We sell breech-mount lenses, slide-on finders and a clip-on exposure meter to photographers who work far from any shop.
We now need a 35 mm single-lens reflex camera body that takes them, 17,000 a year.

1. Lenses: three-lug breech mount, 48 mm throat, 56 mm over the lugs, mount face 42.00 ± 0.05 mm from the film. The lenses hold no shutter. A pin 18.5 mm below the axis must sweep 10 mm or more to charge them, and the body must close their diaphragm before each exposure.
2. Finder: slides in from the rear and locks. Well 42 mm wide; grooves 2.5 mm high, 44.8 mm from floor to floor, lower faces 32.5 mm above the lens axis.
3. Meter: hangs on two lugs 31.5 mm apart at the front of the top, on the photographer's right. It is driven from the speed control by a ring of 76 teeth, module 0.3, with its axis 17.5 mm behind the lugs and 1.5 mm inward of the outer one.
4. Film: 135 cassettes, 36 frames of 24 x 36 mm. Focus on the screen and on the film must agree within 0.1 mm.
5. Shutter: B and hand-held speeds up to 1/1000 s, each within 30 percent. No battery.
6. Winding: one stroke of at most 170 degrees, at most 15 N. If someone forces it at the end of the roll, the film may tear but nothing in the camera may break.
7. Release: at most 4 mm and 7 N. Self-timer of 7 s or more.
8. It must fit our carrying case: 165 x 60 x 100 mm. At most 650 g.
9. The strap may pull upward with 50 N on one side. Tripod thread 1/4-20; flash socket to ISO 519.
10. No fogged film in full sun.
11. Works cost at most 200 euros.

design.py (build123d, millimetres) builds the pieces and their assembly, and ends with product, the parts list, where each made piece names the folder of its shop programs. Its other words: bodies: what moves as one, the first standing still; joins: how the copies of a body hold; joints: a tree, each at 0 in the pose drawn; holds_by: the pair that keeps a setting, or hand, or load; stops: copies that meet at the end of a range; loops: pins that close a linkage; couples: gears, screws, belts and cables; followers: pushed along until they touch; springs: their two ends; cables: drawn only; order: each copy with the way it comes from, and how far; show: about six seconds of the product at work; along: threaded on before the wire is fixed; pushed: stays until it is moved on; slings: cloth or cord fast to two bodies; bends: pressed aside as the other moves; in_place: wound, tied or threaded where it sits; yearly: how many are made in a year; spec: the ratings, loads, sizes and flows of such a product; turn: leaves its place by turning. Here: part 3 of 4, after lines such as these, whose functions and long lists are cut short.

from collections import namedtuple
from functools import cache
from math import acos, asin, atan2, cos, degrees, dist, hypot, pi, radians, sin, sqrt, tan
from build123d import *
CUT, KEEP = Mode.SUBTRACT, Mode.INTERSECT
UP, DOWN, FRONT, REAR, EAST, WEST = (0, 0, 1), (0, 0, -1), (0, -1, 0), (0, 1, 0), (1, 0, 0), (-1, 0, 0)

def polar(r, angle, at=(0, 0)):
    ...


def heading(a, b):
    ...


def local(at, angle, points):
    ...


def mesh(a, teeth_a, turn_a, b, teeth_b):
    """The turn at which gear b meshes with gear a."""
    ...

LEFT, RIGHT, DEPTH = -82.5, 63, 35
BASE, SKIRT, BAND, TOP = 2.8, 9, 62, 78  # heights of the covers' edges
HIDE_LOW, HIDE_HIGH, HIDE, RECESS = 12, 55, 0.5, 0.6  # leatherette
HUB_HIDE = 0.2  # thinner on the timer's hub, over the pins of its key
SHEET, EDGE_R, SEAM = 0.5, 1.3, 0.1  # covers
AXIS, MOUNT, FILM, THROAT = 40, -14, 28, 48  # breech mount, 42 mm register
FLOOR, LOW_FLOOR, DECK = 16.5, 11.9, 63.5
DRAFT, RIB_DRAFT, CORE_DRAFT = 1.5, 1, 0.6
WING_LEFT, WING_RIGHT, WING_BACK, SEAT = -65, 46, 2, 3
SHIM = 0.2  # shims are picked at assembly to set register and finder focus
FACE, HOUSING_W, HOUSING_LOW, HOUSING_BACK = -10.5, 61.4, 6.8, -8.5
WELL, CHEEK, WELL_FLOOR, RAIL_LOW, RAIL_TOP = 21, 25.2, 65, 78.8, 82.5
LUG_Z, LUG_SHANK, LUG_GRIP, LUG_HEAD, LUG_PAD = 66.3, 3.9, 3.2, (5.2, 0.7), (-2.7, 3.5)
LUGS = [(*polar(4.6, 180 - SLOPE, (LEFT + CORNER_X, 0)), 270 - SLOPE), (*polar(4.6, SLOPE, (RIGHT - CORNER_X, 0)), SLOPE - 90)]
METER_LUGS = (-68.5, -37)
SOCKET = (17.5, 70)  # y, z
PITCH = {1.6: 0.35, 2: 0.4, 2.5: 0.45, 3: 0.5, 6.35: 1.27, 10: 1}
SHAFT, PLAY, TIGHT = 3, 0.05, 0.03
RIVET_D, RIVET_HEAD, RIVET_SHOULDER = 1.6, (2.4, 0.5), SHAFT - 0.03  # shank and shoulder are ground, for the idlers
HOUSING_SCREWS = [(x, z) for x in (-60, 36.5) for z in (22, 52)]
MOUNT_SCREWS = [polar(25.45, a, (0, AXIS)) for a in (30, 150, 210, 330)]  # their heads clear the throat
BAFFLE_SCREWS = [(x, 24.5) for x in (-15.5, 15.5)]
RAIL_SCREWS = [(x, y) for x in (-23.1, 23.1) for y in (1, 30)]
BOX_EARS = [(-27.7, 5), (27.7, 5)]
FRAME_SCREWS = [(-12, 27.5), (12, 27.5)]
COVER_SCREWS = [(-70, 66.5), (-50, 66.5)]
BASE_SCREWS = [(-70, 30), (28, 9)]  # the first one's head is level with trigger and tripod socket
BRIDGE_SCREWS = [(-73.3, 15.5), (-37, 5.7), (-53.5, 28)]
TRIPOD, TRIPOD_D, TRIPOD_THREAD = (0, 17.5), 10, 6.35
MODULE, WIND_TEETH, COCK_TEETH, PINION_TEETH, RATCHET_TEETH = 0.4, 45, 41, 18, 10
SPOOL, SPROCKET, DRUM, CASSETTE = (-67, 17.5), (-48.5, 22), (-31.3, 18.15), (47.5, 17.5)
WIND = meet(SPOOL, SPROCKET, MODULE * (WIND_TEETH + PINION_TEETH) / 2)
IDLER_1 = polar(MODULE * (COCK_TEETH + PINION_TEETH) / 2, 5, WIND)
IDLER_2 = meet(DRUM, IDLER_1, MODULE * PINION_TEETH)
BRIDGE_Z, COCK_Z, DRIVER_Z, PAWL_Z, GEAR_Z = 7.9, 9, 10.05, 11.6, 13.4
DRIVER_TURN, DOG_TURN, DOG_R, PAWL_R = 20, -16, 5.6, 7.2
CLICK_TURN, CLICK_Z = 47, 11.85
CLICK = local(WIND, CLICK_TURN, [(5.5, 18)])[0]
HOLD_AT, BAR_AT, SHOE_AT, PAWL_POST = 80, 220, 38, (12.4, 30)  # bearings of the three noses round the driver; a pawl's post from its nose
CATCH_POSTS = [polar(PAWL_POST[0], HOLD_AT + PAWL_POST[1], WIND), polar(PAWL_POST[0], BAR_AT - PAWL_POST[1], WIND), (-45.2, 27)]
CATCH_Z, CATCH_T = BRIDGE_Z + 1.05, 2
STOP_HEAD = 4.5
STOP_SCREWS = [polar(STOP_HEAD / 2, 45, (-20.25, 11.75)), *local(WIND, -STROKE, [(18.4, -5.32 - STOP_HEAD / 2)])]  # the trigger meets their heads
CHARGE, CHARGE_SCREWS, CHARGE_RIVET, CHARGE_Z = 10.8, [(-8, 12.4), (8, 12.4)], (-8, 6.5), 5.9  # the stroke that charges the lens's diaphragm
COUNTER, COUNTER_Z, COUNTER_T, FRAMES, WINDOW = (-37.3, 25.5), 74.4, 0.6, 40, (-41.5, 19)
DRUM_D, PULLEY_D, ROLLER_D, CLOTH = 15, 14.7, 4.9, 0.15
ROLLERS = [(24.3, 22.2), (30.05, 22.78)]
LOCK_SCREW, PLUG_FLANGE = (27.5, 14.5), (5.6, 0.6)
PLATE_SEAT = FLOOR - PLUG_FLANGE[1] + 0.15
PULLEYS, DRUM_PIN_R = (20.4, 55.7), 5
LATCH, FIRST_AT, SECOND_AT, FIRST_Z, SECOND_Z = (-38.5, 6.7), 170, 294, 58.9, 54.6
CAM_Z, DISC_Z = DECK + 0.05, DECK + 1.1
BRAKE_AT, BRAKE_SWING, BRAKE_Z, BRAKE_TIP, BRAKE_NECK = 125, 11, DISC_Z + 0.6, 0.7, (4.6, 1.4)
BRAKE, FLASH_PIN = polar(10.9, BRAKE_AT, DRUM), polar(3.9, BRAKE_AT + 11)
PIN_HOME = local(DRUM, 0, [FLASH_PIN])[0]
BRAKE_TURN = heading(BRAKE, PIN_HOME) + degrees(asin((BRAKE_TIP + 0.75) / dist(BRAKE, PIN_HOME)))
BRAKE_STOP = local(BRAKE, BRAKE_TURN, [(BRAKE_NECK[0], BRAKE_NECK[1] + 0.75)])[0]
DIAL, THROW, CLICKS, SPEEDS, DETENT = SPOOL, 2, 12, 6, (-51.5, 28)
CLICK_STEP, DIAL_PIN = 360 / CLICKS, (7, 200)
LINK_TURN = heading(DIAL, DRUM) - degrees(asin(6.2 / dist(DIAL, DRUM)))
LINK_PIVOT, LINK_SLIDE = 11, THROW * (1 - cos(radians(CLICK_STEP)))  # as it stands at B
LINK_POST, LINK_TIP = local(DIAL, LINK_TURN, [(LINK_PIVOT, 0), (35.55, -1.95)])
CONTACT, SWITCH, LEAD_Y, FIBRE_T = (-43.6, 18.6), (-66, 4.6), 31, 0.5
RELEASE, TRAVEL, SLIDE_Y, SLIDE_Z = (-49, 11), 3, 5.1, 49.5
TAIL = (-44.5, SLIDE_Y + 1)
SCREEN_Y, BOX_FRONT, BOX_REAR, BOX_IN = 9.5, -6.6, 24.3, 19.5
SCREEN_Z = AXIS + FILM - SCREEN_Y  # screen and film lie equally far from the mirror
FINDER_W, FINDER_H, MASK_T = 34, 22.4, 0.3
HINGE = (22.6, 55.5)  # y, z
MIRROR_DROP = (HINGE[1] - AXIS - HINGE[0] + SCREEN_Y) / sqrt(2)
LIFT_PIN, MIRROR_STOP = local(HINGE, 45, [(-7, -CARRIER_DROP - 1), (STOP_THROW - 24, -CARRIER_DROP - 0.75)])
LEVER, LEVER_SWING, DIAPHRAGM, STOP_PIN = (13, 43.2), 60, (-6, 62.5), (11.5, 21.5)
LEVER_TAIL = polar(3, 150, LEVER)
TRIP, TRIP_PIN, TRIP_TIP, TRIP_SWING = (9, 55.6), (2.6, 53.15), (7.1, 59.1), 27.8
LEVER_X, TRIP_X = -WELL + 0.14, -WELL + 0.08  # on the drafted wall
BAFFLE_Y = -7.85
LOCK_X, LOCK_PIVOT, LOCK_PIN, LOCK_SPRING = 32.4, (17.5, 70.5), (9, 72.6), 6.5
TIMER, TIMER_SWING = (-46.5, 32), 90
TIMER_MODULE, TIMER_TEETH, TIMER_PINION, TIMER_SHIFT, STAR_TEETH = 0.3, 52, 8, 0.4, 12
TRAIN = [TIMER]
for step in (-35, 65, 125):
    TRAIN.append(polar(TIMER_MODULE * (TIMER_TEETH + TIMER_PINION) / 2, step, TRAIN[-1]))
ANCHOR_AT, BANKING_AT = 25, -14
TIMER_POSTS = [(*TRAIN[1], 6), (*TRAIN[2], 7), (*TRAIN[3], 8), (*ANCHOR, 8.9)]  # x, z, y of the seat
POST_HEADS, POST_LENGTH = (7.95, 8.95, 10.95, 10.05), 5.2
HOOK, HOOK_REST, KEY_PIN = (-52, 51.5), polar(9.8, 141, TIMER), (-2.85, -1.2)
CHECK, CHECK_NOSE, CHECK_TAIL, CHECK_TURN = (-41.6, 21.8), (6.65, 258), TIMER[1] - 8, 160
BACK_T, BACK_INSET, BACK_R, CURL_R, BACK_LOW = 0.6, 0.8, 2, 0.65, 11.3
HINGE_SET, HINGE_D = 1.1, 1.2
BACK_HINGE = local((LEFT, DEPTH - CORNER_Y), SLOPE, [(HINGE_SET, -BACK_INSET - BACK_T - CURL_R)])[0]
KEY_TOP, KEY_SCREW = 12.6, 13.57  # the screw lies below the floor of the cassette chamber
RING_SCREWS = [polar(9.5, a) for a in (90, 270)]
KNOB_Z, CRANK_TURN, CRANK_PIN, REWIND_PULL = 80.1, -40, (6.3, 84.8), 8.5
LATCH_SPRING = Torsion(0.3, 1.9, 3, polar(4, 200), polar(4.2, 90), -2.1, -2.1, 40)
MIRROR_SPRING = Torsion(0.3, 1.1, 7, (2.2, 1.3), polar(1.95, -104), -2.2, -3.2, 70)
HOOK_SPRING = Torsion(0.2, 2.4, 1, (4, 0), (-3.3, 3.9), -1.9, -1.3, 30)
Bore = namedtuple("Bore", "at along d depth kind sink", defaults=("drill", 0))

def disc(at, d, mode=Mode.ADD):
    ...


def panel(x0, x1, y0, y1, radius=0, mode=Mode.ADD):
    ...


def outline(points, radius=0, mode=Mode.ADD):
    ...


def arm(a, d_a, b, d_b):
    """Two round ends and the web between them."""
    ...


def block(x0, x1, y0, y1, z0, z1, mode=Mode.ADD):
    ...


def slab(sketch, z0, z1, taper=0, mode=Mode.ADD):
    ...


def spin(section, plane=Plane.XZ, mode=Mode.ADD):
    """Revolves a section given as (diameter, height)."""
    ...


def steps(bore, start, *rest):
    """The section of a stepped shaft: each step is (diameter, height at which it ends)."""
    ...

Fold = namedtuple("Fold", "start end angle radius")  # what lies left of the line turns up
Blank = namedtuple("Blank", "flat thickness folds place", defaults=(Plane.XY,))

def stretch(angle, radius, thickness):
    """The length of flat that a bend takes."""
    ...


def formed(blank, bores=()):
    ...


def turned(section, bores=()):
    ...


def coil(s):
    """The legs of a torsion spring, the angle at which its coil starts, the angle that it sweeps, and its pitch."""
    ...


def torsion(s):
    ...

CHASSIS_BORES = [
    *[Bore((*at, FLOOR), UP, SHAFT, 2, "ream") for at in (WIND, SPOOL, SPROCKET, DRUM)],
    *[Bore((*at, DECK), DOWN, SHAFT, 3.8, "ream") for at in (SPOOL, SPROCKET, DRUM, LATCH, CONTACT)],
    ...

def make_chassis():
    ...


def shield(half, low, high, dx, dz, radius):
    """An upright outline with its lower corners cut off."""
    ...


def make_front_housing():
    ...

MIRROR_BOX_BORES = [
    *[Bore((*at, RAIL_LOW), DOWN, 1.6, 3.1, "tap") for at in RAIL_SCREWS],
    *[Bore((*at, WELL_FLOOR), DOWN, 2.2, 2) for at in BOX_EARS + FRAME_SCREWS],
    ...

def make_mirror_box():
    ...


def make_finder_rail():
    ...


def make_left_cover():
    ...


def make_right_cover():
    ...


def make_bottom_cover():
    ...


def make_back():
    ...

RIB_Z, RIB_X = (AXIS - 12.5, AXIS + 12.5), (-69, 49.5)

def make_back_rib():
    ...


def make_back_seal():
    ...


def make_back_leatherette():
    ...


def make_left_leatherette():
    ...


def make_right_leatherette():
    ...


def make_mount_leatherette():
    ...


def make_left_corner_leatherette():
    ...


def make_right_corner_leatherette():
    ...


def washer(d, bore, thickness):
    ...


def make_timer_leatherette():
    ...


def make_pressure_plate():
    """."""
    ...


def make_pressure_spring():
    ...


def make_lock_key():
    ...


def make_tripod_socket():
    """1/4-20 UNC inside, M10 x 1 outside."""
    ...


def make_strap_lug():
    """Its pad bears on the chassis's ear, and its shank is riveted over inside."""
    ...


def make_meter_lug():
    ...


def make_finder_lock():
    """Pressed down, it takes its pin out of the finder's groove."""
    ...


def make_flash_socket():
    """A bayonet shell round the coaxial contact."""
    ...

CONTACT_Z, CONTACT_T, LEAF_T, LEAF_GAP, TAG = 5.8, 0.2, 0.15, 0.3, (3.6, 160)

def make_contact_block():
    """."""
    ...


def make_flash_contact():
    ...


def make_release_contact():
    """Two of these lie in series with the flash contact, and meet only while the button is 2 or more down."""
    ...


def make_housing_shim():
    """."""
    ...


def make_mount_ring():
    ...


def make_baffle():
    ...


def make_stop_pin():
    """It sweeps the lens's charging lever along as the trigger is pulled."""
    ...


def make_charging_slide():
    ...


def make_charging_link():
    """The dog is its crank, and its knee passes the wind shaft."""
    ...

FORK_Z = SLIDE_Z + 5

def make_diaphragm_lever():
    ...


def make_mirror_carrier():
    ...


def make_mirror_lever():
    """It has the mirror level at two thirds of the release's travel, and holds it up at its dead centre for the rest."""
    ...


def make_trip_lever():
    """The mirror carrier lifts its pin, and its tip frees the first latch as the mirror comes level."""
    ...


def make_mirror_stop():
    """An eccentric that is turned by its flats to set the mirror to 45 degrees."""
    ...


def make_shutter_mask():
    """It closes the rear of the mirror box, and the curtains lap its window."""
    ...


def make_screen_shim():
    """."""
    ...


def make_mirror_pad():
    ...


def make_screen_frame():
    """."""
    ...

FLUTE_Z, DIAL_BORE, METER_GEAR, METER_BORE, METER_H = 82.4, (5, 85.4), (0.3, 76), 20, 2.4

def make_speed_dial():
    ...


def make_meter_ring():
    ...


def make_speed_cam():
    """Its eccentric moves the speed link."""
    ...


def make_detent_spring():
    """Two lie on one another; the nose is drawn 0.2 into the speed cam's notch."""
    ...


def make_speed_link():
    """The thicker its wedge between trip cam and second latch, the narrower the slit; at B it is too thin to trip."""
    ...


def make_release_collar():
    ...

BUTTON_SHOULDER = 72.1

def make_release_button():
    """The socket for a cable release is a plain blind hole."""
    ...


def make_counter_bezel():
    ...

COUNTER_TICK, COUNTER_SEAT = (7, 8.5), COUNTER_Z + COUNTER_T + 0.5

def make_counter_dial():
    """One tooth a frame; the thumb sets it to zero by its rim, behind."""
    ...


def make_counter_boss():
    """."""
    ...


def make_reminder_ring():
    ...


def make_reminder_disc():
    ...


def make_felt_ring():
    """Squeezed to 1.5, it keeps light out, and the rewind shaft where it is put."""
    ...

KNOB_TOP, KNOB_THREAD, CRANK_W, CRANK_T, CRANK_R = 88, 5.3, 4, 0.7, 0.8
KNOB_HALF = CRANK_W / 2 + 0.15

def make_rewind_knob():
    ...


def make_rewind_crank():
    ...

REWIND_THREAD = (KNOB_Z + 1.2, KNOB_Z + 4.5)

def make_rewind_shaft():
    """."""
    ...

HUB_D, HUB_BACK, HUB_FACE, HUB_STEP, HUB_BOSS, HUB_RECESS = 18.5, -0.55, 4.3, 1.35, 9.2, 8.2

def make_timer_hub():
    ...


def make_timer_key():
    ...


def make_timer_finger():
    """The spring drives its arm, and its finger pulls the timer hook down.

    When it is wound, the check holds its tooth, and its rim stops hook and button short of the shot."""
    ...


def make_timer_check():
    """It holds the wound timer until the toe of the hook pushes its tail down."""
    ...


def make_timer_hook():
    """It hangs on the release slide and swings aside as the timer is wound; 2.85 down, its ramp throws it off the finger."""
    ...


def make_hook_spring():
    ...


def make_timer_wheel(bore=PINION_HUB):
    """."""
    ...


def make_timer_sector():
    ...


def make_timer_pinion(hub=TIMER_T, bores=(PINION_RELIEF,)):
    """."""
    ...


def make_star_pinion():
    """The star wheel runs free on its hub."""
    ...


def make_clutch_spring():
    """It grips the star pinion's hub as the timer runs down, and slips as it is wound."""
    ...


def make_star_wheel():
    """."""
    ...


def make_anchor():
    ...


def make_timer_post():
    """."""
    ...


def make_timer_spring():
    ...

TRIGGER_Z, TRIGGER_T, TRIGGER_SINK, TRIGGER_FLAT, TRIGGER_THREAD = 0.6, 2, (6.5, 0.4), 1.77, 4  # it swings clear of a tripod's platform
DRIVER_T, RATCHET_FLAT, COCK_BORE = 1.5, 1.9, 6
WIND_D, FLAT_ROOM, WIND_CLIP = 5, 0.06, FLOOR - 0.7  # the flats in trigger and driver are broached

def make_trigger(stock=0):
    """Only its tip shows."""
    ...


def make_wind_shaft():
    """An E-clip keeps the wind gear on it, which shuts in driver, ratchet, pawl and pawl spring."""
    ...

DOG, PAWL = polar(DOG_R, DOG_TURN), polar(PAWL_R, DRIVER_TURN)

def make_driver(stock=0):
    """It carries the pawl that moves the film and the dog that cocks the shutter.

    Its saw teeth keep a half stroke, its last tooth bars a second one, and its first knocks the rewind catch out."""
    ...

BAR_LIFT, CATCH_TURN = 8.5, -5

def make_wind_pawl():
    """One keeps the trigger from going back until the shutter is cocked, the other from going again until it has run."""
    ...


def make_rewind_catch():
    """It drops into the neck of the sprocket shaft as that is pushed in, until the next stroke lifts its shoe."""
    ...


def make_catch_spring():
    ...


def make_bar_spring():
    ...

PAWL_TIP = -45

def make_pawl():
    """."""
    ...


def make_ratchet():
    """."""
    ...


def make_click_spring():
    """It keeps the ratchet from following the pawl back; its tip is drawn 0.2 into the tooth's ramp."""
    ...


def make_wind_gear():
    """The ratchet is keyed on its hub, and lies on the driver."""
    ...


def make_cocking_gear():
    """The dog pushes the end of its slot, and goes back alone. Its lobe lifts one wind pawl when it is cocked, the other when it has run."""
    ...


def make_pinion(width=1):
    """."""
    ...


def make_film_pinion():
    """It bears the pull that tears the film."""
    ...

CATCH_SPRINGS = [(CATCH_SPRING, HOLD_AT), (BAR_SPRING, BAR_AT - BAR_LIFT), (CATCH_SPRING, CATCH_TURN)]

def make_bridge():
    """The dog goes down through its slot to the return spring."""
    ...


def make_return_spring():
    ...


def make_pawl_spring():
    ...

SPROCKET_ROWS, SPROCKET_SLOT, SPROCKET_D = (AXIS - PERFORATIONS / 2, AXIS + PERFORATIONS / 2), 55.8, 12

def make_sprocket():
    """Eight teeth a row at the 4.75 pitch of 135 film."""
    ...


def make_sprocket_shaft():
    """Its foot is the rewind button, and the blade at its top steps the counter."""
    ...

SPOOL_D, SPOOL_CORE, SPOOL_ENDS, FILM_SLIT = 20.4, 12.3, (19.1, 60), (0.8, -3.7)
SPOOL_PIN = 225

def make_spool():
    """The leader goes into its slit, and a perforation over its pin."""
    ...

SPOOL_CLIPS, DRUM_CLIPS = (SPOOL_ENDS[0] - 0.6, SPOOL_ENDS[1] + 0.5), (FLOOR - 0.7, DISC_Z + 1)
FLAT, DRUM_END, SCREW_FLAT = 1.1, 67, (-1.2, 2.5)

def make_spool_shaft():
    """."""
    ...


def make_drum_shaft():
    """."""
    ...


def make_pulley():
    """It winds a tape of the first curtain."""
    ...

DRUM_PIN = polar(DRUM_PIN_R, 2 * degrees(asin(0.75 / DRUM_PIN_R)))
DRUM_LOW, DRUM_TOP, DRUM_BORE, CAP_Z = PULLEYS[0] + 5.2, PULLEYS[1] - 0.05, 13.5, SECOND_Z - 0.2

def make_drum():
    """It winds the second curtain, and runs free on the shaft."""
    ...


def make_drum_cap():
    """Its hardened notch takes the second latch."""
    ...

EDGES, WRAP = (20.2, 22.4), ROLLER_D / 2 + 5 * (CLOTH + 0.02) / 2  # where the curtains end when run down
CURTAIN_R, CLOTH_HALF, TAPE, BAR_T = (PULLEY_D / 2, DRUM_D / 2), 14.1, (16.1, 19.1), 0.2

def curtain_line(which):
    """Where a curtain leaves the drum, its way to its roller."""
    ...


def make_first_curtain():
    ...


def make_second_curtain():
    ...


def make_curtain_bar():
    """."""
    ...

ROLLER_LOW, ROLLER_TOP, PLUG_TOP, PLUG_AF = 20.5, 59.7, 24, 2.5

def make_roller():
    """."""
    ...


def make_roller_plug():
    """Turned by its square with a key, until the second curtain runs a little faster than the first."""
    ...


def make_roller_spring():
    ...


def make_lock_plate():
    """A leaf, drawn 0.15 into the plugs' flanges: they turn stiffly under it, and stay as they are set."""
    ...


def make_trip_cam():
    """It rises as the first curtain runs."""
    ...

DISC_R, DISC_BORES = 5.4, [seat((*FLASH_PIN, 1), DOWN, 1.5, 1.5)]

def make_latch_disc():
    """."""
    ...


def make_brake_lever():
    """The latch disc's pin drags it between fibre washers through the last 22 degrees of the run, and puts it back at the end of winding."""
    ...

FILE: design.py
def stirrup(x0, x1, y, t, top, low):
    """A latch bent to a U round the deck's edge at y: where a point of its lower arm lies in the flat, and its two bends."""
    bend, web = stretch(90, 0.5, t), top - low - t - 1
    return (lambda point: (point[0], 2 * y - 2 * bend - web - point[1]),
            [Fold((x1 + 0.2, v), (x0 - 0.2, v), -90, 0.5) for v in (y - bend / 2, y - 1.5 * bend - web)])


FIRST_LATCH_BORES = [Bore((*local(LATCH, 0, [LATCH_SPRING.end])[0], DISC_Z + 1), DOWN, 0.5, 1.5),
                     Bore((*LATCH, DISC_Z + 1), DOWN, SHAFT, DISC_Z + 1.5 - FIRST_Z, "ream")]

def first_latch_blank():
    """Its upper arm hooks the latch disc, until the trip lever pushes its lower arm; both bear on the shaft."""
    (x, y), web = LATCH, (LATCH[0] + 2.9, LATCH[0] + 6.1)
    below, folds = stirrup(*web, 3.9, 1, DISC_Z, FIRST_Z)
    with BuildSketch() as flat:
        outline(local(DRUM, FIRST_AT, [(DISC_R, 0), (DISC_R, -1), (8.2, -1.8), (7.8, 12.7), (4, 11), (6.3, 5), (6.3, 0)]))
        outline([(x, y - 2), (web[1], y - 2), (web[1], y + 0.3), (x, y + 2.8)])
        panel(*web, below(LATCH)[1], y)
        outline([below(point) for point in ((x, y - 2), (-30, y - 2), (-23.4, 9), (-21.2, 9), (-21.2, 10.5), (-24.5, 10.5), (-28, 8.8), (x, 8.8))])
        for centre in (LATCH, below(LATCH)):
            disc(centre, 5.4)
    return Blank(flat.sketch, 1, folds, Plane.XY.offset(DISC_Z))


def make_first_latch():
    return formed(first_latch_blank(), FIRST_LATCH_BORES)


SECOND_LATCH_BORES = [Bore((*local(LATCH, 0, [LATCH_SPRING.start])[0], CAM_Z + 0.8), DOWN, 0.5, 1.2),
                      Bore((*LATCH, CAM_Z + 0.8), DOWN, SHAFT, CAM_Z + 1.3 - SECOND_Z, "ream")]


def second_latch_blank():
    """Its lower arm stops the drum cap, until the speed link pushes its upper arm or the rising release slide its tail."""
    web = LATCH[0] - 2, LATCH[0] + 2
    below, folds = stirrup(*web, 3.6, 0.8, CAM_Z, SECOND_Z)
    with BuildSketch() as flat:
        arm(LATCH, 3, LINK_TIP, 1.8)
        disc(LINK_TIP, 2)
        arm(LATCH, 4, local(LATCH, 0, [LATCH_SPRING.start])[0], 2.2)
        panel(*web, below(LATCH)[1], LATCH[1])
        outline([below(point) for point in local(DRUM, SECOND_AT, [(7.7, -5), (5.7, -10), (9.4, -11.5), (9.55, 0), (7.75, 0)])])
        arm(below(LATCH), 3, below(TAIL), 2)
        for centre in (LATCH, below(LATCH)):
            disc(centre, 5)
    return Blank(flat.sketch, 0.8, folds, Plane.XY.offset(CAM_Z))


def make_second_latch():
    return formed(second_latch_blank(), SECOND_LATCH_BORES)


LATCH_SHAFT = steps(0, SLIDE_Z - 0.7, (SHAFT - PLAY, SECOND_Z - 0.7), (2.3, SECOND_Z - 0.05), (SHAFT - PLAY, DISC_Z + 1.05), (3.4, 67.2), (5, 68))


def make_latch_shaft():
    """Its foot guides the release slide."""
    return turned(LATCH_SHAFT)


def make_latch_spring():
    return torsion(LATCH_SPRING)


def make_mirror_spring():
    return torsion(MIRROR_SPRING)


SLIDE_BORES = [Bore((HOOK[0] + HOOK_SPRING.start[0], SLIDE_Y, HOOK[1]), FRONT, 0.5, 1.2)]

def release_slide_blank():
    """The foot is a fork, which brings the mirror lever back from its dead centre.
    Its ramp lets the second latch in as it goes down, and takes it out again as it rises, which ends B."""
    bend, lean = stretch(90, 1, 1), stretch(35, 1, 1)
    flange, tab, ramp, foot, sole = 55.5 + bend, FORK_Z - 1.5 + bend, SECOND_Z + 0.6 + lean, bend - 23, LEVER_TAIL[1] + 1
    rod, toe = flange + RELEASE[1] - SLIDE_Y - 1, foot + LEVER_TAIL[0] - SLIDE_Y - 0.85
    with BuildSketch() as flat:
        panel(-56, -24, SLIDE_Z, SLIDE_Z + 3.3)
        panel(-26, toe, sole - 3.8, SLIDE_Z + 1.7)
        panel(toe - 1.8, toe + 1, sole - 2.1, sole, 0.5, CUT)
        panel(-56, -46.8, 49, 54.2, 1)
        panel(RELEASE[0] - 2.2, RELEASE[0] + 2.2, 50, rod)
        disc((RELEASE[0], rod), 4.4)
        disc((RELEASE[0], rod), 1.7, CUT)
        disc(HOOK, RIVET_D, CUT)
        panel(TAIL[0] - 1.1, TAIL[0] + 1.1, 52, ramp + 2.4)
        panel(-26, -24, 52, tab + 10.9)
    folds = [Fold((-52, flange - bend / 2), (-46.3, flange - bend / 2), -90, 1), Fold((-27, tab - bend / 2), (-23, tab - bend / 2), 90, 1),
             Fold((TAIL[0] - 1.5, ramp - lean / 2), (TAIL[0] + 1.5, ramp - lean / 2), 35, 1), Fold((foot - bend / 2, 52), (foot - bend / 2, 41), -90, 1)]
    return Blank(flat.sketch, 1, folds, Plane.XZ.offset(-SLIDE_Y))


def make_release_slide():
    return formed(release_slide_blank(), SLIDE_BORES)


# Coil springs: outside, wire, fitted length, active coils, free length
BUTTON_SPRING, SHORT_SPRING = (4.2, 0.3, BUTTON_SHOULDER - FIBRE_T - DECK, 10, 14), (6.2, 0.5, 4.85, 2.5, 8.5)


def make_button_spring():
    return washer(BUTTON_SPRING[0], BUTTON_SPRING[0] - 2 * BUTTON_SPRING[1], BUTTON_SPRING[2])


def make_short_spring():
    return washer(SHORT_SPRING[0], SHORT_SPRING[0] - 2 * SHORT_SPRING[1], SHORT_SPRING[2])


SHOULDER, SHOULDER_D, SHOULDER_HEAD, SHOULDER_THREAD = 1.1, 4.2, 0.7, 3.4
SLOT_W, SLOT_DEPTH = 0.5, 0.4


def make_shoulder_screw(shoulder=SHOULDER, head=SHOULDER_D):
    """."""
    with BuildPart() as screw:
        spin(steps(0, -SHOULDER_THREAD, (2, 0), (SHAFT - 0.1, shoulder), (head, shoulder + SHOULDER_HEAD)))
        block(-3, 3, -SLOT_W / 2, SLOT_W / 2, shoulder + SHOULDER_HEAD - SLOT_DEPTH, 9, CUT)
    return screw.part


DISC_SPRINGS, DISC_SPRING_H = 4, 0.36
BRAKE_SCREW = (2 * FIBRE_T + 1 + DISC_SPRINGS * DISC_SPRING_H, 5)


def make_brake_screw():
    """Seated on its shoulder, it presses the stack of disc springs by 0.75."""
    return make_shoulder_screw(*BRAKE_SCREW)


def shoulder_rivet(*tail, shoulder, d):
    return steps(0, *tail, (RIVET_D - PLAY, 0), (d, shoulder), (SHOULDER_D, shoulder + SHOULDER_HEAD))


def make_shoulder_rivet(shoulder=SHOULDER, d=RIVET_SHOULDER):
    """As set in 1 mm sheet."""
    return turned(shoulder_rivet(-1 - RIVET_HEAD[1], (RIVET_HEAD[0], -1), shoulder=shoulder, d=d))


PAWL_RIVET = (CATCH_T + 0.1, SHAFT - 0.1)


def make_pawl_rivet():
    return make_shoulder_rivet(*PAWL_RIVET)


LEVER_POST = steps(0, -1.5, (2.02, 0), (SHAFT - 0.1, SHOULDER), (SHOULDER_D, SHOULDER + SHOULDER_HEAD))


def make_lever_post():
    """."""
    return turned(LEVER_POST)


# Bought parts

def screw(d, length, head, high, sunk=False):
    top = [(d, -high), (head, 0), (0, 0)] if sunk else [(d, 0), (head, 0), (head, 0.5 * high), (0.6 * head, high), (0, high)]
    with BuildPart() as part:
        spin([(0, -length), (d, -length), *top])
        block(-head, head, -0.2, 0.2, top[-1][1] - 0.4, 3, CUT)
    return part.part


def cap_screw():
    with BuildPart() as part:
        spin(steps(0, -5, (2.5, 0), (STOP_HEAD, 2.5)))
        with BuildSketch(Plane.XY.offset(2.5)):
            RegularPolygon(1, 6, major_radius=False)
        extrude(amount=-1.3, mode=CUT)
    return part.part


def dowel(d, length):
    return washer(d, 0, length)


def set_screw(d, length):
    return turned(steps(0, -length, (d, 0)))


def e_clip():
    with BuildPart() as clip:
        with BuildSketch():
            Circle(3)
            Circle(1.15, mode=CUT)
            panel(-1, 1, 0, 4, mode=CUT)
        extrude(amount=0.6)
    return clip.part


def nut():
    with BuildPart() as part:
        with BuildSketch():
            RegularPolygon(1.6, 6, major_radius=False)
            Circle(0.8, mode=CUT)
        extrude(amount=1.3)
    return part.part


def mirror_glass():
    with BuildPart() as glass:
        slab(shield(17, -30, -3, 2.5, 2.5, 0), -MIRROR_DROP - 1, -MIRROR_DROP)
    return glass.part


def screen():
    with BuildPart() as glass:
        block(-19, 19, SCREEN_Y - 12.5, SCREEN_Y + 12.5, SCREEN_Z, WELL_FLOOR)
    return glass.part


def flash_core():
    return turned([(0, -3), (6.05, -3), (6.05, 3), (3.5, 3), (3.5, 0), (1.4, 0), (1.4, 2.6), (0, 2.6)])


# Places

def at(xy=(0, 0), z=0, turn=0):
    return Location((*xy, z), (0, 0, turn))


def under(xy, z):
    return Location((*xy, z), (180, 0, 0))


def facing(xz=(0, 0), y=0, turn=0):
    """With its z toward the front."""
    return Location((xz[0], y, xz[1]), (90, 0, turn))


def behind(xz, y):
    return Location((xz[0], y, xz[1]), (-90, 0, 0))


def beside(yz, x, way=1):
    """With its z along x."""
    return Plane((x, *yz), x_dir=(0, way, 0), z_dir=(way, 0, 0)).location


RATCHET_TURN = DRIVER_TURN + PAWL_TIP - 2
IDLER_1_TURN = mesh(WIND, COCK_TEETH, DOG_TURN, IDLER_1, PINION_TEETH)
IDLER_2_TURN = mesh(IDLER_1, PINION_TEETH, IDLER_1_TURN, IDLER_2, PINION_TEETH)
PINION_TURNS = [mesh(TRAIN[k], TIMER_TEETH, 0, TRAIN[k + 1], TIMER_PINION) for k in range(3)]
MIRROR = Location((0, *HINGE), (45, 0, 0))
KNOB = at(CASSETTE, 0, CRANK_TURN)
MASK = Location((0, BOX_REAR + MASK_T - (DECK - AXIS) * tan(radians(CORE_DRAFT)), AXIS), (90 - CORE_DRAFT, 0, 0))
LEAVES = at(SWITCH, DECK + CONTACT_Z + LEAF_T, heading(SWITCH, RELEASE))
CHECK_SPRING = behind(CHECK, 6.3) * Rot(0, 0, -CHECK_TURN)
CATCH_PLACES = [at(post, CATCH_Z + CATCH_T + 0.15, turn) for post, (_, turn) in zip(CATCH_POSTS, CATCH_SPRINGS)]

if __name__ == "__main__":
    pinion, pulley, roller, plug, roller_spring, bar = make_pinion(), make_pulley(), make_roller(), make_roller_plug(), make_roller_spring(), make_curtain_bar()
    shoulder, rivet, short_spring, lug, meter_lug = make_shoulder_screw(), make_shoulder_rivet(), make_short_spring(), make_strap_lug(), make_meter_lug()
    timer_wheel, timer_pinion, timer_post, clip = make_timer_wheel(), make_timer_pinion(), make_timer_post(), e_clip()
    film_pinion, pan_4, pan_5, wave = make_film_pinion(), screw(2, 4, 4, 1.6), screw(2, 5, 4, 1.6), washer(7, 3.2, 0.5)
    sunk_short, sunk_long, sunk_m2, flat_head = screw(1.6, 3, 2.6, 0.5, True), screw(1.6, 6, 3, 0.7, True), screw(2, 6, 4.5, 1.25, True), screw(1.6, 3, 3, 0.5)
    post, fibre, wind_pawl, contact_block, leaf = make_lever_post(), washer(8, 3.2, FIBRE_T), make_wind_pawl(), make_contact_block(), make_release_contact()
    catch_spring, hook_spring, detent, rib, shim = make_catch_spring(), make_hook_spring(), make_detent_spring(), make_back_rib(), make_housing_shim()
    pawl_rivet = make_pawl_rivet()
    assembly = Compound(children=[
        at() * make_chassis(),  # Chassis-1
        at() * make_front_housing(),  # Front housing-1
        *[facing(place, SEAT) * shim for place in HOUSING_SCREWS],  # Housing shim
        at() * make_mirror_box(),  # Mirror box-1
        at() * make_finder_rail(),  # Finder rail-1
        at() * make_left_cover(),  # Left cover-1
        at() * make_right_cover(),  # Right cover-1
        at() * make_bottom_cover(),  # Bottom cover-1
        at() * make_left_leatherette(),  # Left leatherette-1
        at() * make_right_leatherette(),  # Right leatherette-1
        facing(y=FACE + HIDE) * make_mount_leatherette(),  # Mount leatherette-1
        facing(y=FACE + HIDE) * make_left_corner_leatherette(),  # Left corner leatherette-1
        facing(y=FACE + HIDE) * make_right_corner_leatherette(),  # Right corner leatherette-1
        facing((0, AXIS), FACE + HIDE) * make_mount_ring(),  # Mount ring-1
        *[at((x, y), LUG_Z, turn) * lug for x, y, turn in LUGS],  # Strap lug
        *[beside((0, 0), x - 1.25) * meter_lug for x in METER_LUGS],  # Meter lug
        beside(SOCKET, RIGHT) * make_flash_socket(),  # Flash socket-1
        beside(SOCKET, RIGHT) * flash_core(),  # Flash core-1
        *[at(place, DECK) * contact_block for place in (CONTACT, SWITCH)],  # Contact block
        *[LEAVES * place * leaf for place in (Rot(180, 0, 0), Pos(0, 0, LEAF_GAP))],  # Release contact
        LEAVES * washer(5, 2.2, LEAF_GAP),  # Spacer-1
        LEAVES * Pos(0, 0, LEAF_GAP + LEAF_T) * screw(2, 4, 3.8, 1.3),  # Nylon screw-1
        at(z=DECK + CONTACT_Z) * make_flash_contact(),  # Flash contact-1
        at(TRIPOD) * make_tripod_socket(),  # Tripod socket-1
        beside((0, 0), LOCK_X) * make_finder_lock(),  # Finder lock-1
        beside(LOCK_PIN, LOCK_X + 2.5, -1) * dowel(1.5, 14),  # Lock pin-1
        beside(LOCK_PIVOT, LOCK_X + 2.6, -1) * dowel(2, 6),  # Pivot pin-1
        at((LOCK_X + 1.25, LOCK_SPRING), DECK) * short_spring,  # Short spring-1

        at() * make_back(),  # Back-1
        *[at(z=z) * rib for z in RIB_Z],  # Back rib
        at() * make_back_leatherette(),  # Back leatherette-1
        at() * make_back_seal(),  # Back seal-1
        facing((0, AXIS), FILM + 1) * make_pressure_plate(),  # Pressure plate-1
        facing((0, AXIS), DEPTH - BACK_INSET - BACK_T) * make_pressure_spring(),  # Pressure spring-1
        *[at(BACK_HINGE, z) * dowel(HINGE_D, 12) for z in (DECK - 12, SKIRT + 1.5)],  # Hinge pin
        at(CASSETTE) * make_lock_key(),  # Lock key-1
        at(CASSETTE, LOW_FLOOR - 0.5) * washer(9, 4.3, 0.5),  # Key wave washer-1
        at(CASSETTE, KEY_SCREW) * screw(2.5, 8, 5.6, 1.55, True),  # Key screw-1

        facing(y=BAFFLE_Y) * make_baffle(),  # Baffle-1
        facing(STOP_PIN, BOX_FRONT - 0.05) * make_stop_pin(),  # Stop pin-1
        at() * make_charging_slide(),  # Charging slide-1
        at(z=CHARGE_Z - 0.9) * make_charging_link(),  # Charging link-1
        MASK * make_shutter_mask(),  # Shutter mask-1
        facing(y=BOX_FRONT - 0.05) * make_diaphragm_lever(),  # Diaphragm lever-1
        MIRROR * make_mirror_carrier(),  # Mirror carrier-1
        MIRROR * mirror_glass(),  # Mirror-1
        beside(HINGE, 18.3, -1) * make_mirror_spring(),  # Mirror spring-1
        *[beside(HINGE, way * 20.8, -way) * dowel(1.5, 5) for way in (-1, 1)],  # Mirror pin
        beside(MIRROR_STOP, BOX_IN - 0.1) * Rot(0, 0, 45) * make_mirror_stop(),  # Mirror stop-1
        beside((0, 0), LEVER_X - 1.05) * make_mirror_lever(),  # Mirror lever-1
        beside(LIFT_PIN, LEVER_X - 1.05) * dowel(2, 6),  # Pivot pin-2
        beside((0, 0), TRIP_X - 1.05) * make_trip_lever(),  # Trip lever-1
        beside(TRIP_PIN, TRIP_X - 1.05) * dowel(1.5, 4),  # Trip pin-1
        at((0, BOX_FRONT + 0.3), SCREEN_Z - 2.7) * make_mirror_pad(),  # Mirror pad-1
        at((0, SCREEN_Y), SCREEN_Z - SHIM) * make_screen_shim(),  # Screen shim-1
        at() * screen(),  # Screen-1
        at(z=WELL_FLOOR) * make_screen_frame(),  # Screen frame-1

        at(DIAL) * make_speed_dial(),  # Speed dial-1
        at(DIAL, FLUTE_Z - METER_H) * make_meter_ring(),  # Meter ring-1
        facing((DIAL[0], 84.2), DIAL[1] - 10.48) * set_screw(2, 8),  # Dial screw-1
        at(polar(*DIAL_PIN, DIAL), TOP - 0.8) * dowel(1.5, 4),  # Dial pin-1
        at(DIAL, 0, LINK_TURN + CLICK_STEP) * make_speed_cam(),  # Speed cam-1
        *[at(z=DECK + z) * detent for z in (1.4, 1.8)],  # Detent spring
        at(polar(LINK_SLIDE, LINK_TURN, DIAL), CAM_Z, LINK_TURN) * make_speed_link(),  # Speed link-1
        at(RELEASE) * make_release_collar(),  # Release collar-1
        at(RELEASE) * make_release_button(),  # Release button-1
        at(RELEASE, DECK) * make_button_spring(),  # Button spring-1
        at(RELEASE, BUTTON_SHOULDER - FIBRE_T) * fibre,  # Fibre washer-1
        at() * make_release_slide(),  # Release slide-1
        at(RELEASE, 55.2) * nut(),  # Nut-1
        at(WINDOW) * make_counter_bezel(),  # Counter bezel-1
        at(WINDOW, 78.6) * washer(5.1, 0, 1),  # Counter glass-1
        at(COUNTER, COUNTER_SEAT) * make_counter_boss(),  # Counter boss-1
        at(COUNTER, COUNTER_Z, heading(COUNTER, SPROCKET) + 180 / FRAMES) * make_counter_dial(),  # Counter dial-1
        at(COUNTER, COUNTER_Z + COUNTER_T) * wave,  # Wave washer-1

        at(CASSETTE) * make_reminder_ring(),  # Reminder ring-1
        at(CASSETTE, KNOB_Z - SHEET) * make_reminder_disc(),  # Reminder disc-1
        at(CASSETTE, TOP - 2) * make_felt_ring(),  # Felt ring-1
        KNOB * make_rewind_knob(),  # Rewind knob-1
        KNOB * Pos(0, KNOB_HALF - CRANK_W / 2) * make_rewind_crank(),  # Rewind crank-1
        KNOB * behind(CRANK_PIN, -KNOB_HALF) * washer(3, 1.6, 0.3),  # Crank washer-1
        KNOB * facing(CRANK_PIN, 5) * dowel(1.5, 10),  # Crank pin-1
        KNOB * make_rewind_shaft(),  # Rewind shaft-1

        facing(TIMER) * make_timer_hub(),  # Timer hub-1

        facing(TIMER, KEY_PIN[0]) * make_timer_key(),  # Timer key-1
        *[beside((KEY_PIN[0], TIMER[1] + KEY_PIN[1]), TIMER[0] + way * 9, -way) * dowel(1.2, 6) for way in (1, -1)],  # Key pin
        facing(TIMER, HUB_HIDE - HUB_FACE) * make_timer_leatherette(),  # Timer leatherette-1
        facing(TIMER, 4.75) * make_timer_spring(),  # Timer spring-1
        facing(TIMER, 6) * make_timer_finger(),  # Timer finger-1
        facing(y=6) * make_timer_hook(),  # Timer hook-1
        facing(y=6) * make_timer_check(),  # Timer check-1
        *[place * hook_spring for place in (behind(HOOK, 6.3), CHECK_SPRING)],  # Hook spring
        facing(TIMER, 6.8) * make_timer_sector(),  # Timer sector-1
        *[facing(TRAIN[k], 6.8 + k) * timer_wheel for k in (1, 2)],  # Timer wheel
        *[facing(TRAIN[k + 1], 7.2 + k, PINION_TURNS[k]) * timer_pinion for k in range(2)],  # Timer pinion
        facing(TRAIN[3], 9.2, PINION_TURNS[2]) * make_star_pinion(),  # Star pinion-1
        behind(TRAIN[3], 9.95) * make_clutch_spring(),  # Clutch spring-1
        facing(TRAIN[3], 9.8, ANCHOR_AT) * make_star_wheel(),  # Star wheel-1
        facing(TRAIN[3], 9.9, ANCHOR_AT) * make_anchor(),  # Anchor-1
        *[facing(place[:2], y) * timer_post for place, y in zip(TIMER_POSTS, POST_HEADS)],  # Timer post

        at(z=TRIGGER_Z) * make_trigger(),  # Trigger-1
        under(WIND, 1) * screw(2, 3, 6, 0.7),  # Trigger screw-1
        at(WIND) * make_wind_shaft(),  # Wind shaft-1
        at(WIND, DRIVER_Z) * make_driver(),  # Driver-1
        at(local(WIND, 0, [DOG])[0], DRIVER_Z + DRIVER_T - 8) * dowel(2, 8),  # Dog-1
        at(local(WIND, 0, [PAWL])[0], DRIVER_Z) * dowel(2, 3),  # Pawl pin-1
        at(WIND, PAWL_Z, DRIVER_TURN) * make_pawl(),  # Pawl-1
        at(local(WIND, 0, [PAWL])[0], PAWL_Z + 0.95, DRIVER_TURN) * make_pawl_spring(),  # Pawl spring-1
        at(WIND, PAWL_Z, RATCHET_TURN) * make_ratchet(),  # Ratchet-1
        at(WIND, 0, RATCHET_TURN) * make_wind_gear(),  # Wind gear-1
        at(z=CLICK_Z) * make_click_spring(),  # Click spring-1
        at(WIND, COCK_Z + 0.1, DOG_TURN) * make_cocking_gear(),  # Cocking gear-1
        at(z=BRIDGE_Z) * make_bridge(),  # Bridge-1
        at(CATCH_POSTS[0], CATCH_Z, HOLD_AT) * wind_pawl,  # Wind pawl-1
        at(CATCH_POSTS[1], CATCH_Z + CATCH_T, BAR_AT - BAR_LIFT) * Rot(180, 0, 0) * wind_pawl,  # Wind pawl-2
        at(CATCH_POSTS[2], CATCH_Z, CATCH_TURN) * make_rewind_catch(),  # Rewind catch-1
        *[place * catch_spring for place in CATCH_PLACES[::2]],  # Catch spring
        CATCH_PLACES[1] * make_bar_spring(),  # Bar spring-1
        *[at(place, BRIDGE_Z + 1) * pawl_rivet for place in CATCH_POSTS],  # Pawl rivet
        at(WIND, 4.35) * make_return_spring(),  # Return spring-1
        *[at(place, GEAR_Z, mesh(WIND, WIND_TEETH, RATCHET_TURN, place, PINION_TEETH)) * film_pinion for place in (SPROCKET, SPOOL)],  # Film pinion
        at(IDLER_1, COCK_Z - 0.05, IDLER_1_TURN) * pinion,  # Pinion-1
        at(IDLER_2, COCK_Z - 0.05, IDLER_2_TURN) * pinion,  # Pinion-2
        at(DRUM, COCK_Z, mesh(IDLER_2, PINION_TEETH, IDLER_2_TURN, DRUM, PINION_TEETH)) * pinion,  # Pinion-3
        at(SPROCKET, 0, 200) * make_sprocket(),  # Sprocket-1
        at(SPROCKET, 0, 200) * make_sprocket_shaft(),  # Sprocket shaft-1
        at(SPROCKET, 0, 200) * facing((0, SPROCKET_SLOT + 0.5), 3) * dowel(1, 6),  # Cross pin-1
        at(SPROCKET, SPROCKET_SLOT + 1) * short_spring,  # Short spring-2
        at(SPOOL) * make_spool(),  # Spool-1
        at(SPOOL, 0, SPOOL_PIN) * beside((0, SPROCKET_ROWS[0]), SPOOL_CORE / 2 - 3.3) * dowel(1, 4),  # Spool pin-1
        at(SPOOL) * make_spool_shaft(),  # Spool shaft-1
        at(SPOOL, SPOOL_ENDS[1]) * wave,  # Wave washer-2
        *[at(SPOOL, z, 180) * clip for z in SPOOL_CLIPS],  # E-clip

        at(DRUM) * make_drum_shaft(),  # Drum shaft-1
        *[at(DRUM, z) * clip for z in DRUM_CLIPS],  # E-clip
        *[at(DRUM, z) * pulley for z in PULLEYS],  # Pulley
        *[facing((DRUM[0], z + 2), DRUM[1] + SCREW_FLAT[0] - 4) * set_screw(1.6, 4) for z in PULLEYS],  # Pulley screw
        at(DRUM) * make_drum(),  # Drum-1
        at(DRUM) * make_drum_cap(),  # Drum cap-1
        at(polar(DRUM_PIN_R, 0, DRUM), DRUM_LOW - 4.1) * dowel(1.5, 4),  # Drum pin-1
        at(local(DRUM, 0, [DRUM_PIN])[0], DRUM_LOW - 1.1) * dowel(1.5, 4),  # Drum pin-2
        at() * make_first_curtain(),  # First curtain-1
        at() * make_second_curtain(),  # Second curtain-1
        *[curtain_line(k)[0].location * Pos(EDGES[k] - DRUM[0] - 3 * k, 0, -BAR_T if k else CLOTH) * bar for k in range(2)],  # Curtain bar
        *[at(place) * roller for place in ROLLERS],  # Roller
        *[at(place) * plug for place in ROLLERS],  # Roller plug
        *[at(place, PLUG_TOP + 0.3) * roller_spring for place in ROLLERS],  # Roller spring
        at(z=PLATE_SEAT - 0.4) * make_lock_plate(),  # Lock plate-1
        at(DRUM, CAM_Z) * make_trip_cam(),  # Trip cam-1
        at(DRUM, DISC_Z) * make_latch_disc(),  # Latch disc-1
        at(PIN_HOME, DISC_Z) * dowel(1.5, 4),  # Flash pin-1
        at(BRAKE, BRAKE_Z + FIBRE_T, BRAKE_TURN) * make_brake_lever(),  # Brake lever-1
        *[at(BRAKE, BRAKE_Z + z) * fibre for z in (0, FIBRE_T + 1)],  # Fibre washer
        *[at(BRAKE, BRAKE_Z + 2 * FIBRE_T + 1 + k * DISC_SPRING_H) * washer(8, 3.2, DISC_SPRING_H) for k in range(DISC_SPRINGS)],  # Brake washer
        at(BRAKE, BRAKE_Z) * make_brake_screw(),  # Brake screw-1
        at(BRAKE_STOP, DECK - 2.8) * dowel(1.5, 6),  # Brake stop-1
        at() * make_first_latch(),  # First latch-1
        at() * make_second_latch(),  # Second latch-1
        at(LATCH) * make_latch_shaft(),  # Latch shaft-1
        at(LATCH, DISC_Z + 1.2) * make_latch_spring(),  # Latch spring-1
        at(LATCH, SECOND_Z - 0.68) * clip,  # E-clip-5
        at(WIND, WIND_CLIP) * clip,  # E-clip-6

        *[at(place, BRIDGE_Z + 1) * rivet for place in (IDLER_1, IDLER_2)],  # Shoulder rivet
        behind(HOOK, SLIDE_Y) * rivet,  # Shoulder rivet-3
        under(CHARGE_RIVET, CHARGE_Z) * rivet,  # Shoulder rivet-4
        *[place * post for place in (beside(LEVER, LEVER_X, -1), beside(TRIP, TRIP_X, -1), under(COUNTER, COUNTER_SEAT), behind(CHECK, SLIDE_Y))],  # Lever post
        *[facing(place, WING_BACK + 0.2) * shoulder for place in CHARGE_SCREWS],  # Shoulder screw
        facing(DIAPHRAGM, BOX_FRONT) * shoulder,  # Shoulder screw-3
        at(LINK_POST, DECK) * shoulder,  # Shoulder screw-4
        *[facing(place, RECESS + 0.05) * sunk_m2 for place in HOUSING_SCREWS],  # Housing screw
        *[behind(place, HOUSING_BACK - 0.25) * sunk_short for place in MOUNT_SCREWS],  # Mount screw
        *[at(place, RAIL_TOP - 0.2, 40 * k) * sunk_long for k, place in enumerate(RAIL_SCREWS)],  # Rail screw
        *[at(place, KNOB_Z - SHEET - 0.1) * sunk_long for place in local(CASSETTE, 0, RING_SCREWS)],  # Rail screw
        *[facing(place, BAFFLE_Y - SHEET, 60) * flat_head for place in BAFFLE_SCREWS],  # Baffle screw
        *[at(place, WELL_FLOOR) * pan_5 for place in BOX_EARS],  # Box screw
        *[at(place, WELL_FLOOR + SHEET) * pan_5 for place in FRAME_SCREWS],  # Box screw
        *[under(place, BRIDGE_Z) * pan_4 for place in BRIDGE_SCREWS],  # Screw
        under(BASE_SCREWS[0], BASE) * screw(2, 4, 7, BASE),  # Base screw-1
        under(BASE_SCREWS[1], BASE) * pan_4,  # Screw-4
        *[behind(place, DEPTH) * pan_4 for place in COVER_SCREWS],  # Screw
        at(DETENT, DECK + 2.2) * pan_4,  # Screw-7
        under(CLICK, CLICK_Z) * pan_4,  # Screw-8
        under(LOCK_SCREW, PLATE_SEAT - 0.4) * pan_4,  # Screw-9
        at(CONTACT, DECK + CONTACT_Z + CONTACT_T) * pan_4,  # Screw-10
        *[under(place, BASE) * cap_screw() for place in STOP_SCREWS],  # Stop screw
    ])


def made(material, finish, *names, **more):
    return {name: {"folder": name.lower().replace(" ", "_"), "material": material, "finish": finish, **more} for name in names}


def thread(d, start, end, male=True):
    return {"male": male, "d": d, "pitch": PITCH[d], "from": list(start), "to": list(end)}


def tapped(bores):
    return [thread(b.d, b.at, Vector(b.at) + Vector(b.along) * b.depth, False) for b in bores if b.kind == "tap"]


def special(name, d, length, finish="blackened steel"):
    return {"bought": name, "material": "steel", "finish": finish, "grams": round(0.006 * d * d * (length + 2), 2),
            "threads": [thread(d, (0, 0, 0), (0, 0, -length))]}


def copies(name, *numbers):
    return [f"{name}-{k}" for k in numbers]


def ones(*names):
    """Copy 1 of each piece, unless the name has a number."""
    return [name if name[-1].isdigit() else f"{name}-1" for name in names]


def hinge(name, point, axis, span=None, on="frame", **more):
    return {"name": name, "type": "hinge", "on": on, "moves": name, "at": list(point), "axis": list(axis), **({"range": span} if span else {}), **more}


def put(way, travel, *names):
    return {"put": [name if name[0] == "@" else ones(name)[0] for name in names], "from": list(way), "travel": travel}


def lead(path, *names):
    return {"put": [name if name[0] == "@" else ones(name)[0] for name in names], "path": [list(move) for move in path]}


def group(name, first, *rest):
    return {"group": name, "steps": [{"put": ones(first)}, *rest]}


def hooked(copy, spring, place, first, second):
    high = coil(spring)[2] / 360 * coil(spring)[3]
    tips = (*spring.start, spring.start_up), (*spring.end, high + spring.end_up)
    return {"copy": copy, **{end: [body, list((place * Pos(tip)).position)] for end, body, tip in zip(("from", "to"), (first, second), tips)}}


def seated(copy, xy, z, length, first, second):
    return {"copy": copy, "from": [first, [*xy, z]], "to": [second, [*xy, z + length]]}


def front(xz):
    return xz[0], 0, xz[1]


CASTING, SHEET_BRASS, BAR_BRASS, SHEET_STEEL, BAR_STEEL = "aluminium A380", "brass C260", "brass C360", "steel DC01", "free-cutting steel 11SMnPb30"
ENAMEL, SATIN, BLUED = "black paint", "satin chrome", "blackened steel"
BACK_OPEN, KEY_OPEN, CRANK_OUT, LOCK_DOWN = 146, 308, 158, 7
pieces = {
    **made(CASTING, ENAMEL, "Chassis", "Front housing", "Mirror box", "Finder rail"),
    **made("zinc", "chrome", "Lock key"),
    **made("zinc", SATIN, "Timer key"),
    **made("stainless steel 316", "polished steel", "Strap lug", set=True),
    **made(SHEET_BRASS, SATIN, "Left cover", "Right cover", "Bottom cover", "Meter lug", "Rewind crank"),
    **made(SHEET_BRASS, "brass", "Timer sector", "Timer wheel", "Star wheel", "Anchor", "Counter dial", "Counter boss", "Bridge", "Curtain bar",
           "Housing shim", "Screen shim"),
    **made(BAR_BRASS, "chrome", "Mount ring", "Flash socket", "Tripod socket", "Counter bezel", "Stop pin"),
    **made(BAR_BRASS, SATIN, "Release collar", "Release button", "Reminder ring", "Timer hub", "Meter ring"),
    **made(BAR_BRASS, "brass", "Speed cam", "Timer pinion", "Star pinion", "Roller", "Roller plug", "Mirror stop"),
    **made("aluminium 6061-T6", ENAMEL, "Speed dial", "Rewind knob"),
    **made("aluminium 6061-T6", "black anodised", "Sprocket", "Spool", "Drum", "Pulley"),
    **made("aluminium 5052-H32", ENAMEL, "Reminder disc"),
    **made(SHEET_STEEL, ENAMEL, "Back", "Back rib", "Pressure plate", "Baffle", "Shutter mask", "Mirror carrier", "Screen frame", "Finder lock"),
    **made(SHEET_STEEL, SATIN, "Trigger", "Diaphragm lever"),
    **made(SHEET_STEEL, BLUED, "Mirror lever", "Speed link", "Release slide", "Timer finger", "Timer hook", "Timer check", "Trip cam", "First latch",
           "Second latch", "Trip lever", "Charging slide", "Charging link"),
    **made("steel C45", BLUED, "Pawl", "Ratchet", "Wind gear", "Film pinion", "Pinion", "Cocking gear", "Wind pawl", "Rewind catch", "Brake lever"),
    **made("case-hardening steel 16MnCr5", BLUED, "Driver", "Latch disc", "Drum cap"),

    **made(BAR_STEEL, BLUED, "Wind shaft", "Sprocket shaft", "Spool shaft", "Drum shaft", "Rewind shaft"),
    **made("cold-heading steel C10C", BLUED, "Shoulder screw", "Brake screw", "Timer post", "Lever post", "Latch shaft"),
    **made("cold-heading steel C10C", BLUED, "Shoulder rivet", "Pawl rivet", set=True),
    **made("spring steel", "steel", *(f"{name} spring" for name in "Button Short Return Pawl Roller Latch Mirror Timer Hook Clutch Catch Bar".split())),
    **made("spring steel", BLUED, "Detent spring", "Click spring", "Lock plate", flexible=True),
    **made("stainless spring steel 301", ENAMEL, "Pressure spring", flexible=True),
    **made("phosphor bronze", "bronze", "Flash contact", "Release contact", flexible=True),
    **made("PVC", "#26262a plastic", *(f"{name} leatherette" for name in ("Left", "Right", "Mount", "Left corner", "Right corner", "Back", "Timer"))),
    **made("fabric", "black fabric", "First curtain", "Second curtain"),  # rubberised silk
    **made("felt", "black felt", "Felt ring"),
    **made("foam", "black foam", "Mirror pad", "Back seal"),
    **made("phenolic laminate", "brown plastic", "Contact block"),
    **{name: {"bought": kind, "material": "spring steel", "finish": "steel", "grams": grams, "flexible": True} for name, kind, grams in (
        ("Key wave washer", "wave spring washer 4.3 x 9, 0.08 strip, 0.9 high when free", 0.03),
        ("Wave washer", "wave spring washer 3.2 x 7, 0.08 strip, 0.9 high when free", 0.02),
        ("Crank washer", "wave spring washer 1.6 x 3, 0.05 strip, 0.55 high when free", 0.01),
        ("Brake washer", "disc spring 3.2 x 8 x 0.3, 0.55 high when free, 104 N at 0.36", 0.1))},
    "Mirror": {"bought": "front-surface mirror 34 x 27 x 1", "material": "glass", "finish": "chrome", "grams": 2.3},
    "Screen": {"bought": "ground-glass focusing screen with condenser, 38 x 25", "material": "glass", "finish": "clear", "grams": 16},
    "Counter glass": {"bought": "glass window 5.1 x 1", "material": "glass", "finish": "clear", "grams": 0.1},
    "Flash core": {"bought": "coaxial flash contact insert, ISO 519", "material": "PA6", "finish": "black plastic", "grams": 0.3},
    **{name: {"bought": f"ISO2338 {size}"} for name, size in {
        "Lock pin": "1.5x14", "Pivot pin": "2x6", "Hinge pin": "1.2x12", "Mirror pin": "1.5x5", "Trip pin": "1.5x4", "Crank pin": "1.5x10",
        "Key pin": "1.2x6", "Dog": "2x8", "Pawl pin": "2x3", "Drum pin": "1.5x4", "Dial pin": "1.5x4", "Spool pin": "1x4",
        "Brake stop": "1.5x6"}.items()},
    "Fibre washer": {"bought": "hard fibre washer 3.2 x 8 x 0.5", "material": "phenolic laminate", "finish": "brown plastic", "grams": 0.03},
    "Flash pin": {"bought": "hardened dowel pin 1.5 x 4, ISO 8734", "material": "steel", "finish": "steel", "grams": 0.06},
    "Cross pin": {"bought": "hardened dowel pin 1 x 6, ISO 8734", "material": "steel", "finish": "steel", "grams": 0.04},
    **{name: {"bought": size} for name, size in {
        "Key screw": "ISO10642 M2.5x8", "Stop screw": "ISO4762 M2.5x5", "Housing screw": "ISO10642 M2x6", "Box screw": "ISO7045 M2x5",
        "Screw": "ISO7045 M2x4", "Dial screw": "ISO4026 M2x8", "Pulley screw": "ISO4026 M1.6x4", "Nut": "ISO4032 M1.6", "E-clip": "DIN6799 2.3",
        "Spacer": "NYLON M2"}.items()},
    "Mount screw": {**special("slotted small-head countersunk screw M1.6 x 3, head 2.6", 1.6, 3), "grams": 0.05},
    "Rail screw": special("slotted countersunk screw M1.6 x 6", 1.6, 6),
    "Baffle screw": special("slotted thin-head screw M1.6 x 3", 1.6, 3),
    "Base screw": {**special("slotted wide-head screw M2 x 4, head 7 x 2.8", 2, 4, "chrome"), "grams": 0.8},
    "Nylon screw": {**special("polyamide cheese-head screw M2 x 4", 2, 4, "white plastic"), "material": "PA6", "grams": 0.03},
    "Trigger screw": special("slotted wide-head screw M2 x 3", 2, 3, "chrome"),
}
for name, threads in {
    "Chassis": tapped(CHASSIS_BORES),
    "Mirror box": tapped(MIRROR_BOX_BORES),
    "Rewind knob": [thread(3, (0, 0, KNOB_Z), (0, 0, KNOB_Z + KNOB_THREAD), False)],
    "Rewind shaft": [thread(3, *((0, 0, z) for z in REWIND_THREAD))],
    "Tripod socket": [thread(TRIPOD_D, (0, 0, BASE + 1.7), (0, 0, 10)), thread(TRIPOD_THREAD, (0, 0, 0), (0, 0, 10), False)],
    **{name: [thread(2, (0, 0, -PITCH[2]), (0, 0, -SHOULDER_THREAD))] for name in ("Shoulder screw", "Brake screw")},
}.items():
    pieces[name]["threads"] = threads

product = {
    "name": "35 mm SLR camera body",
    "yearly": 17000,
    "pieces": pieces,
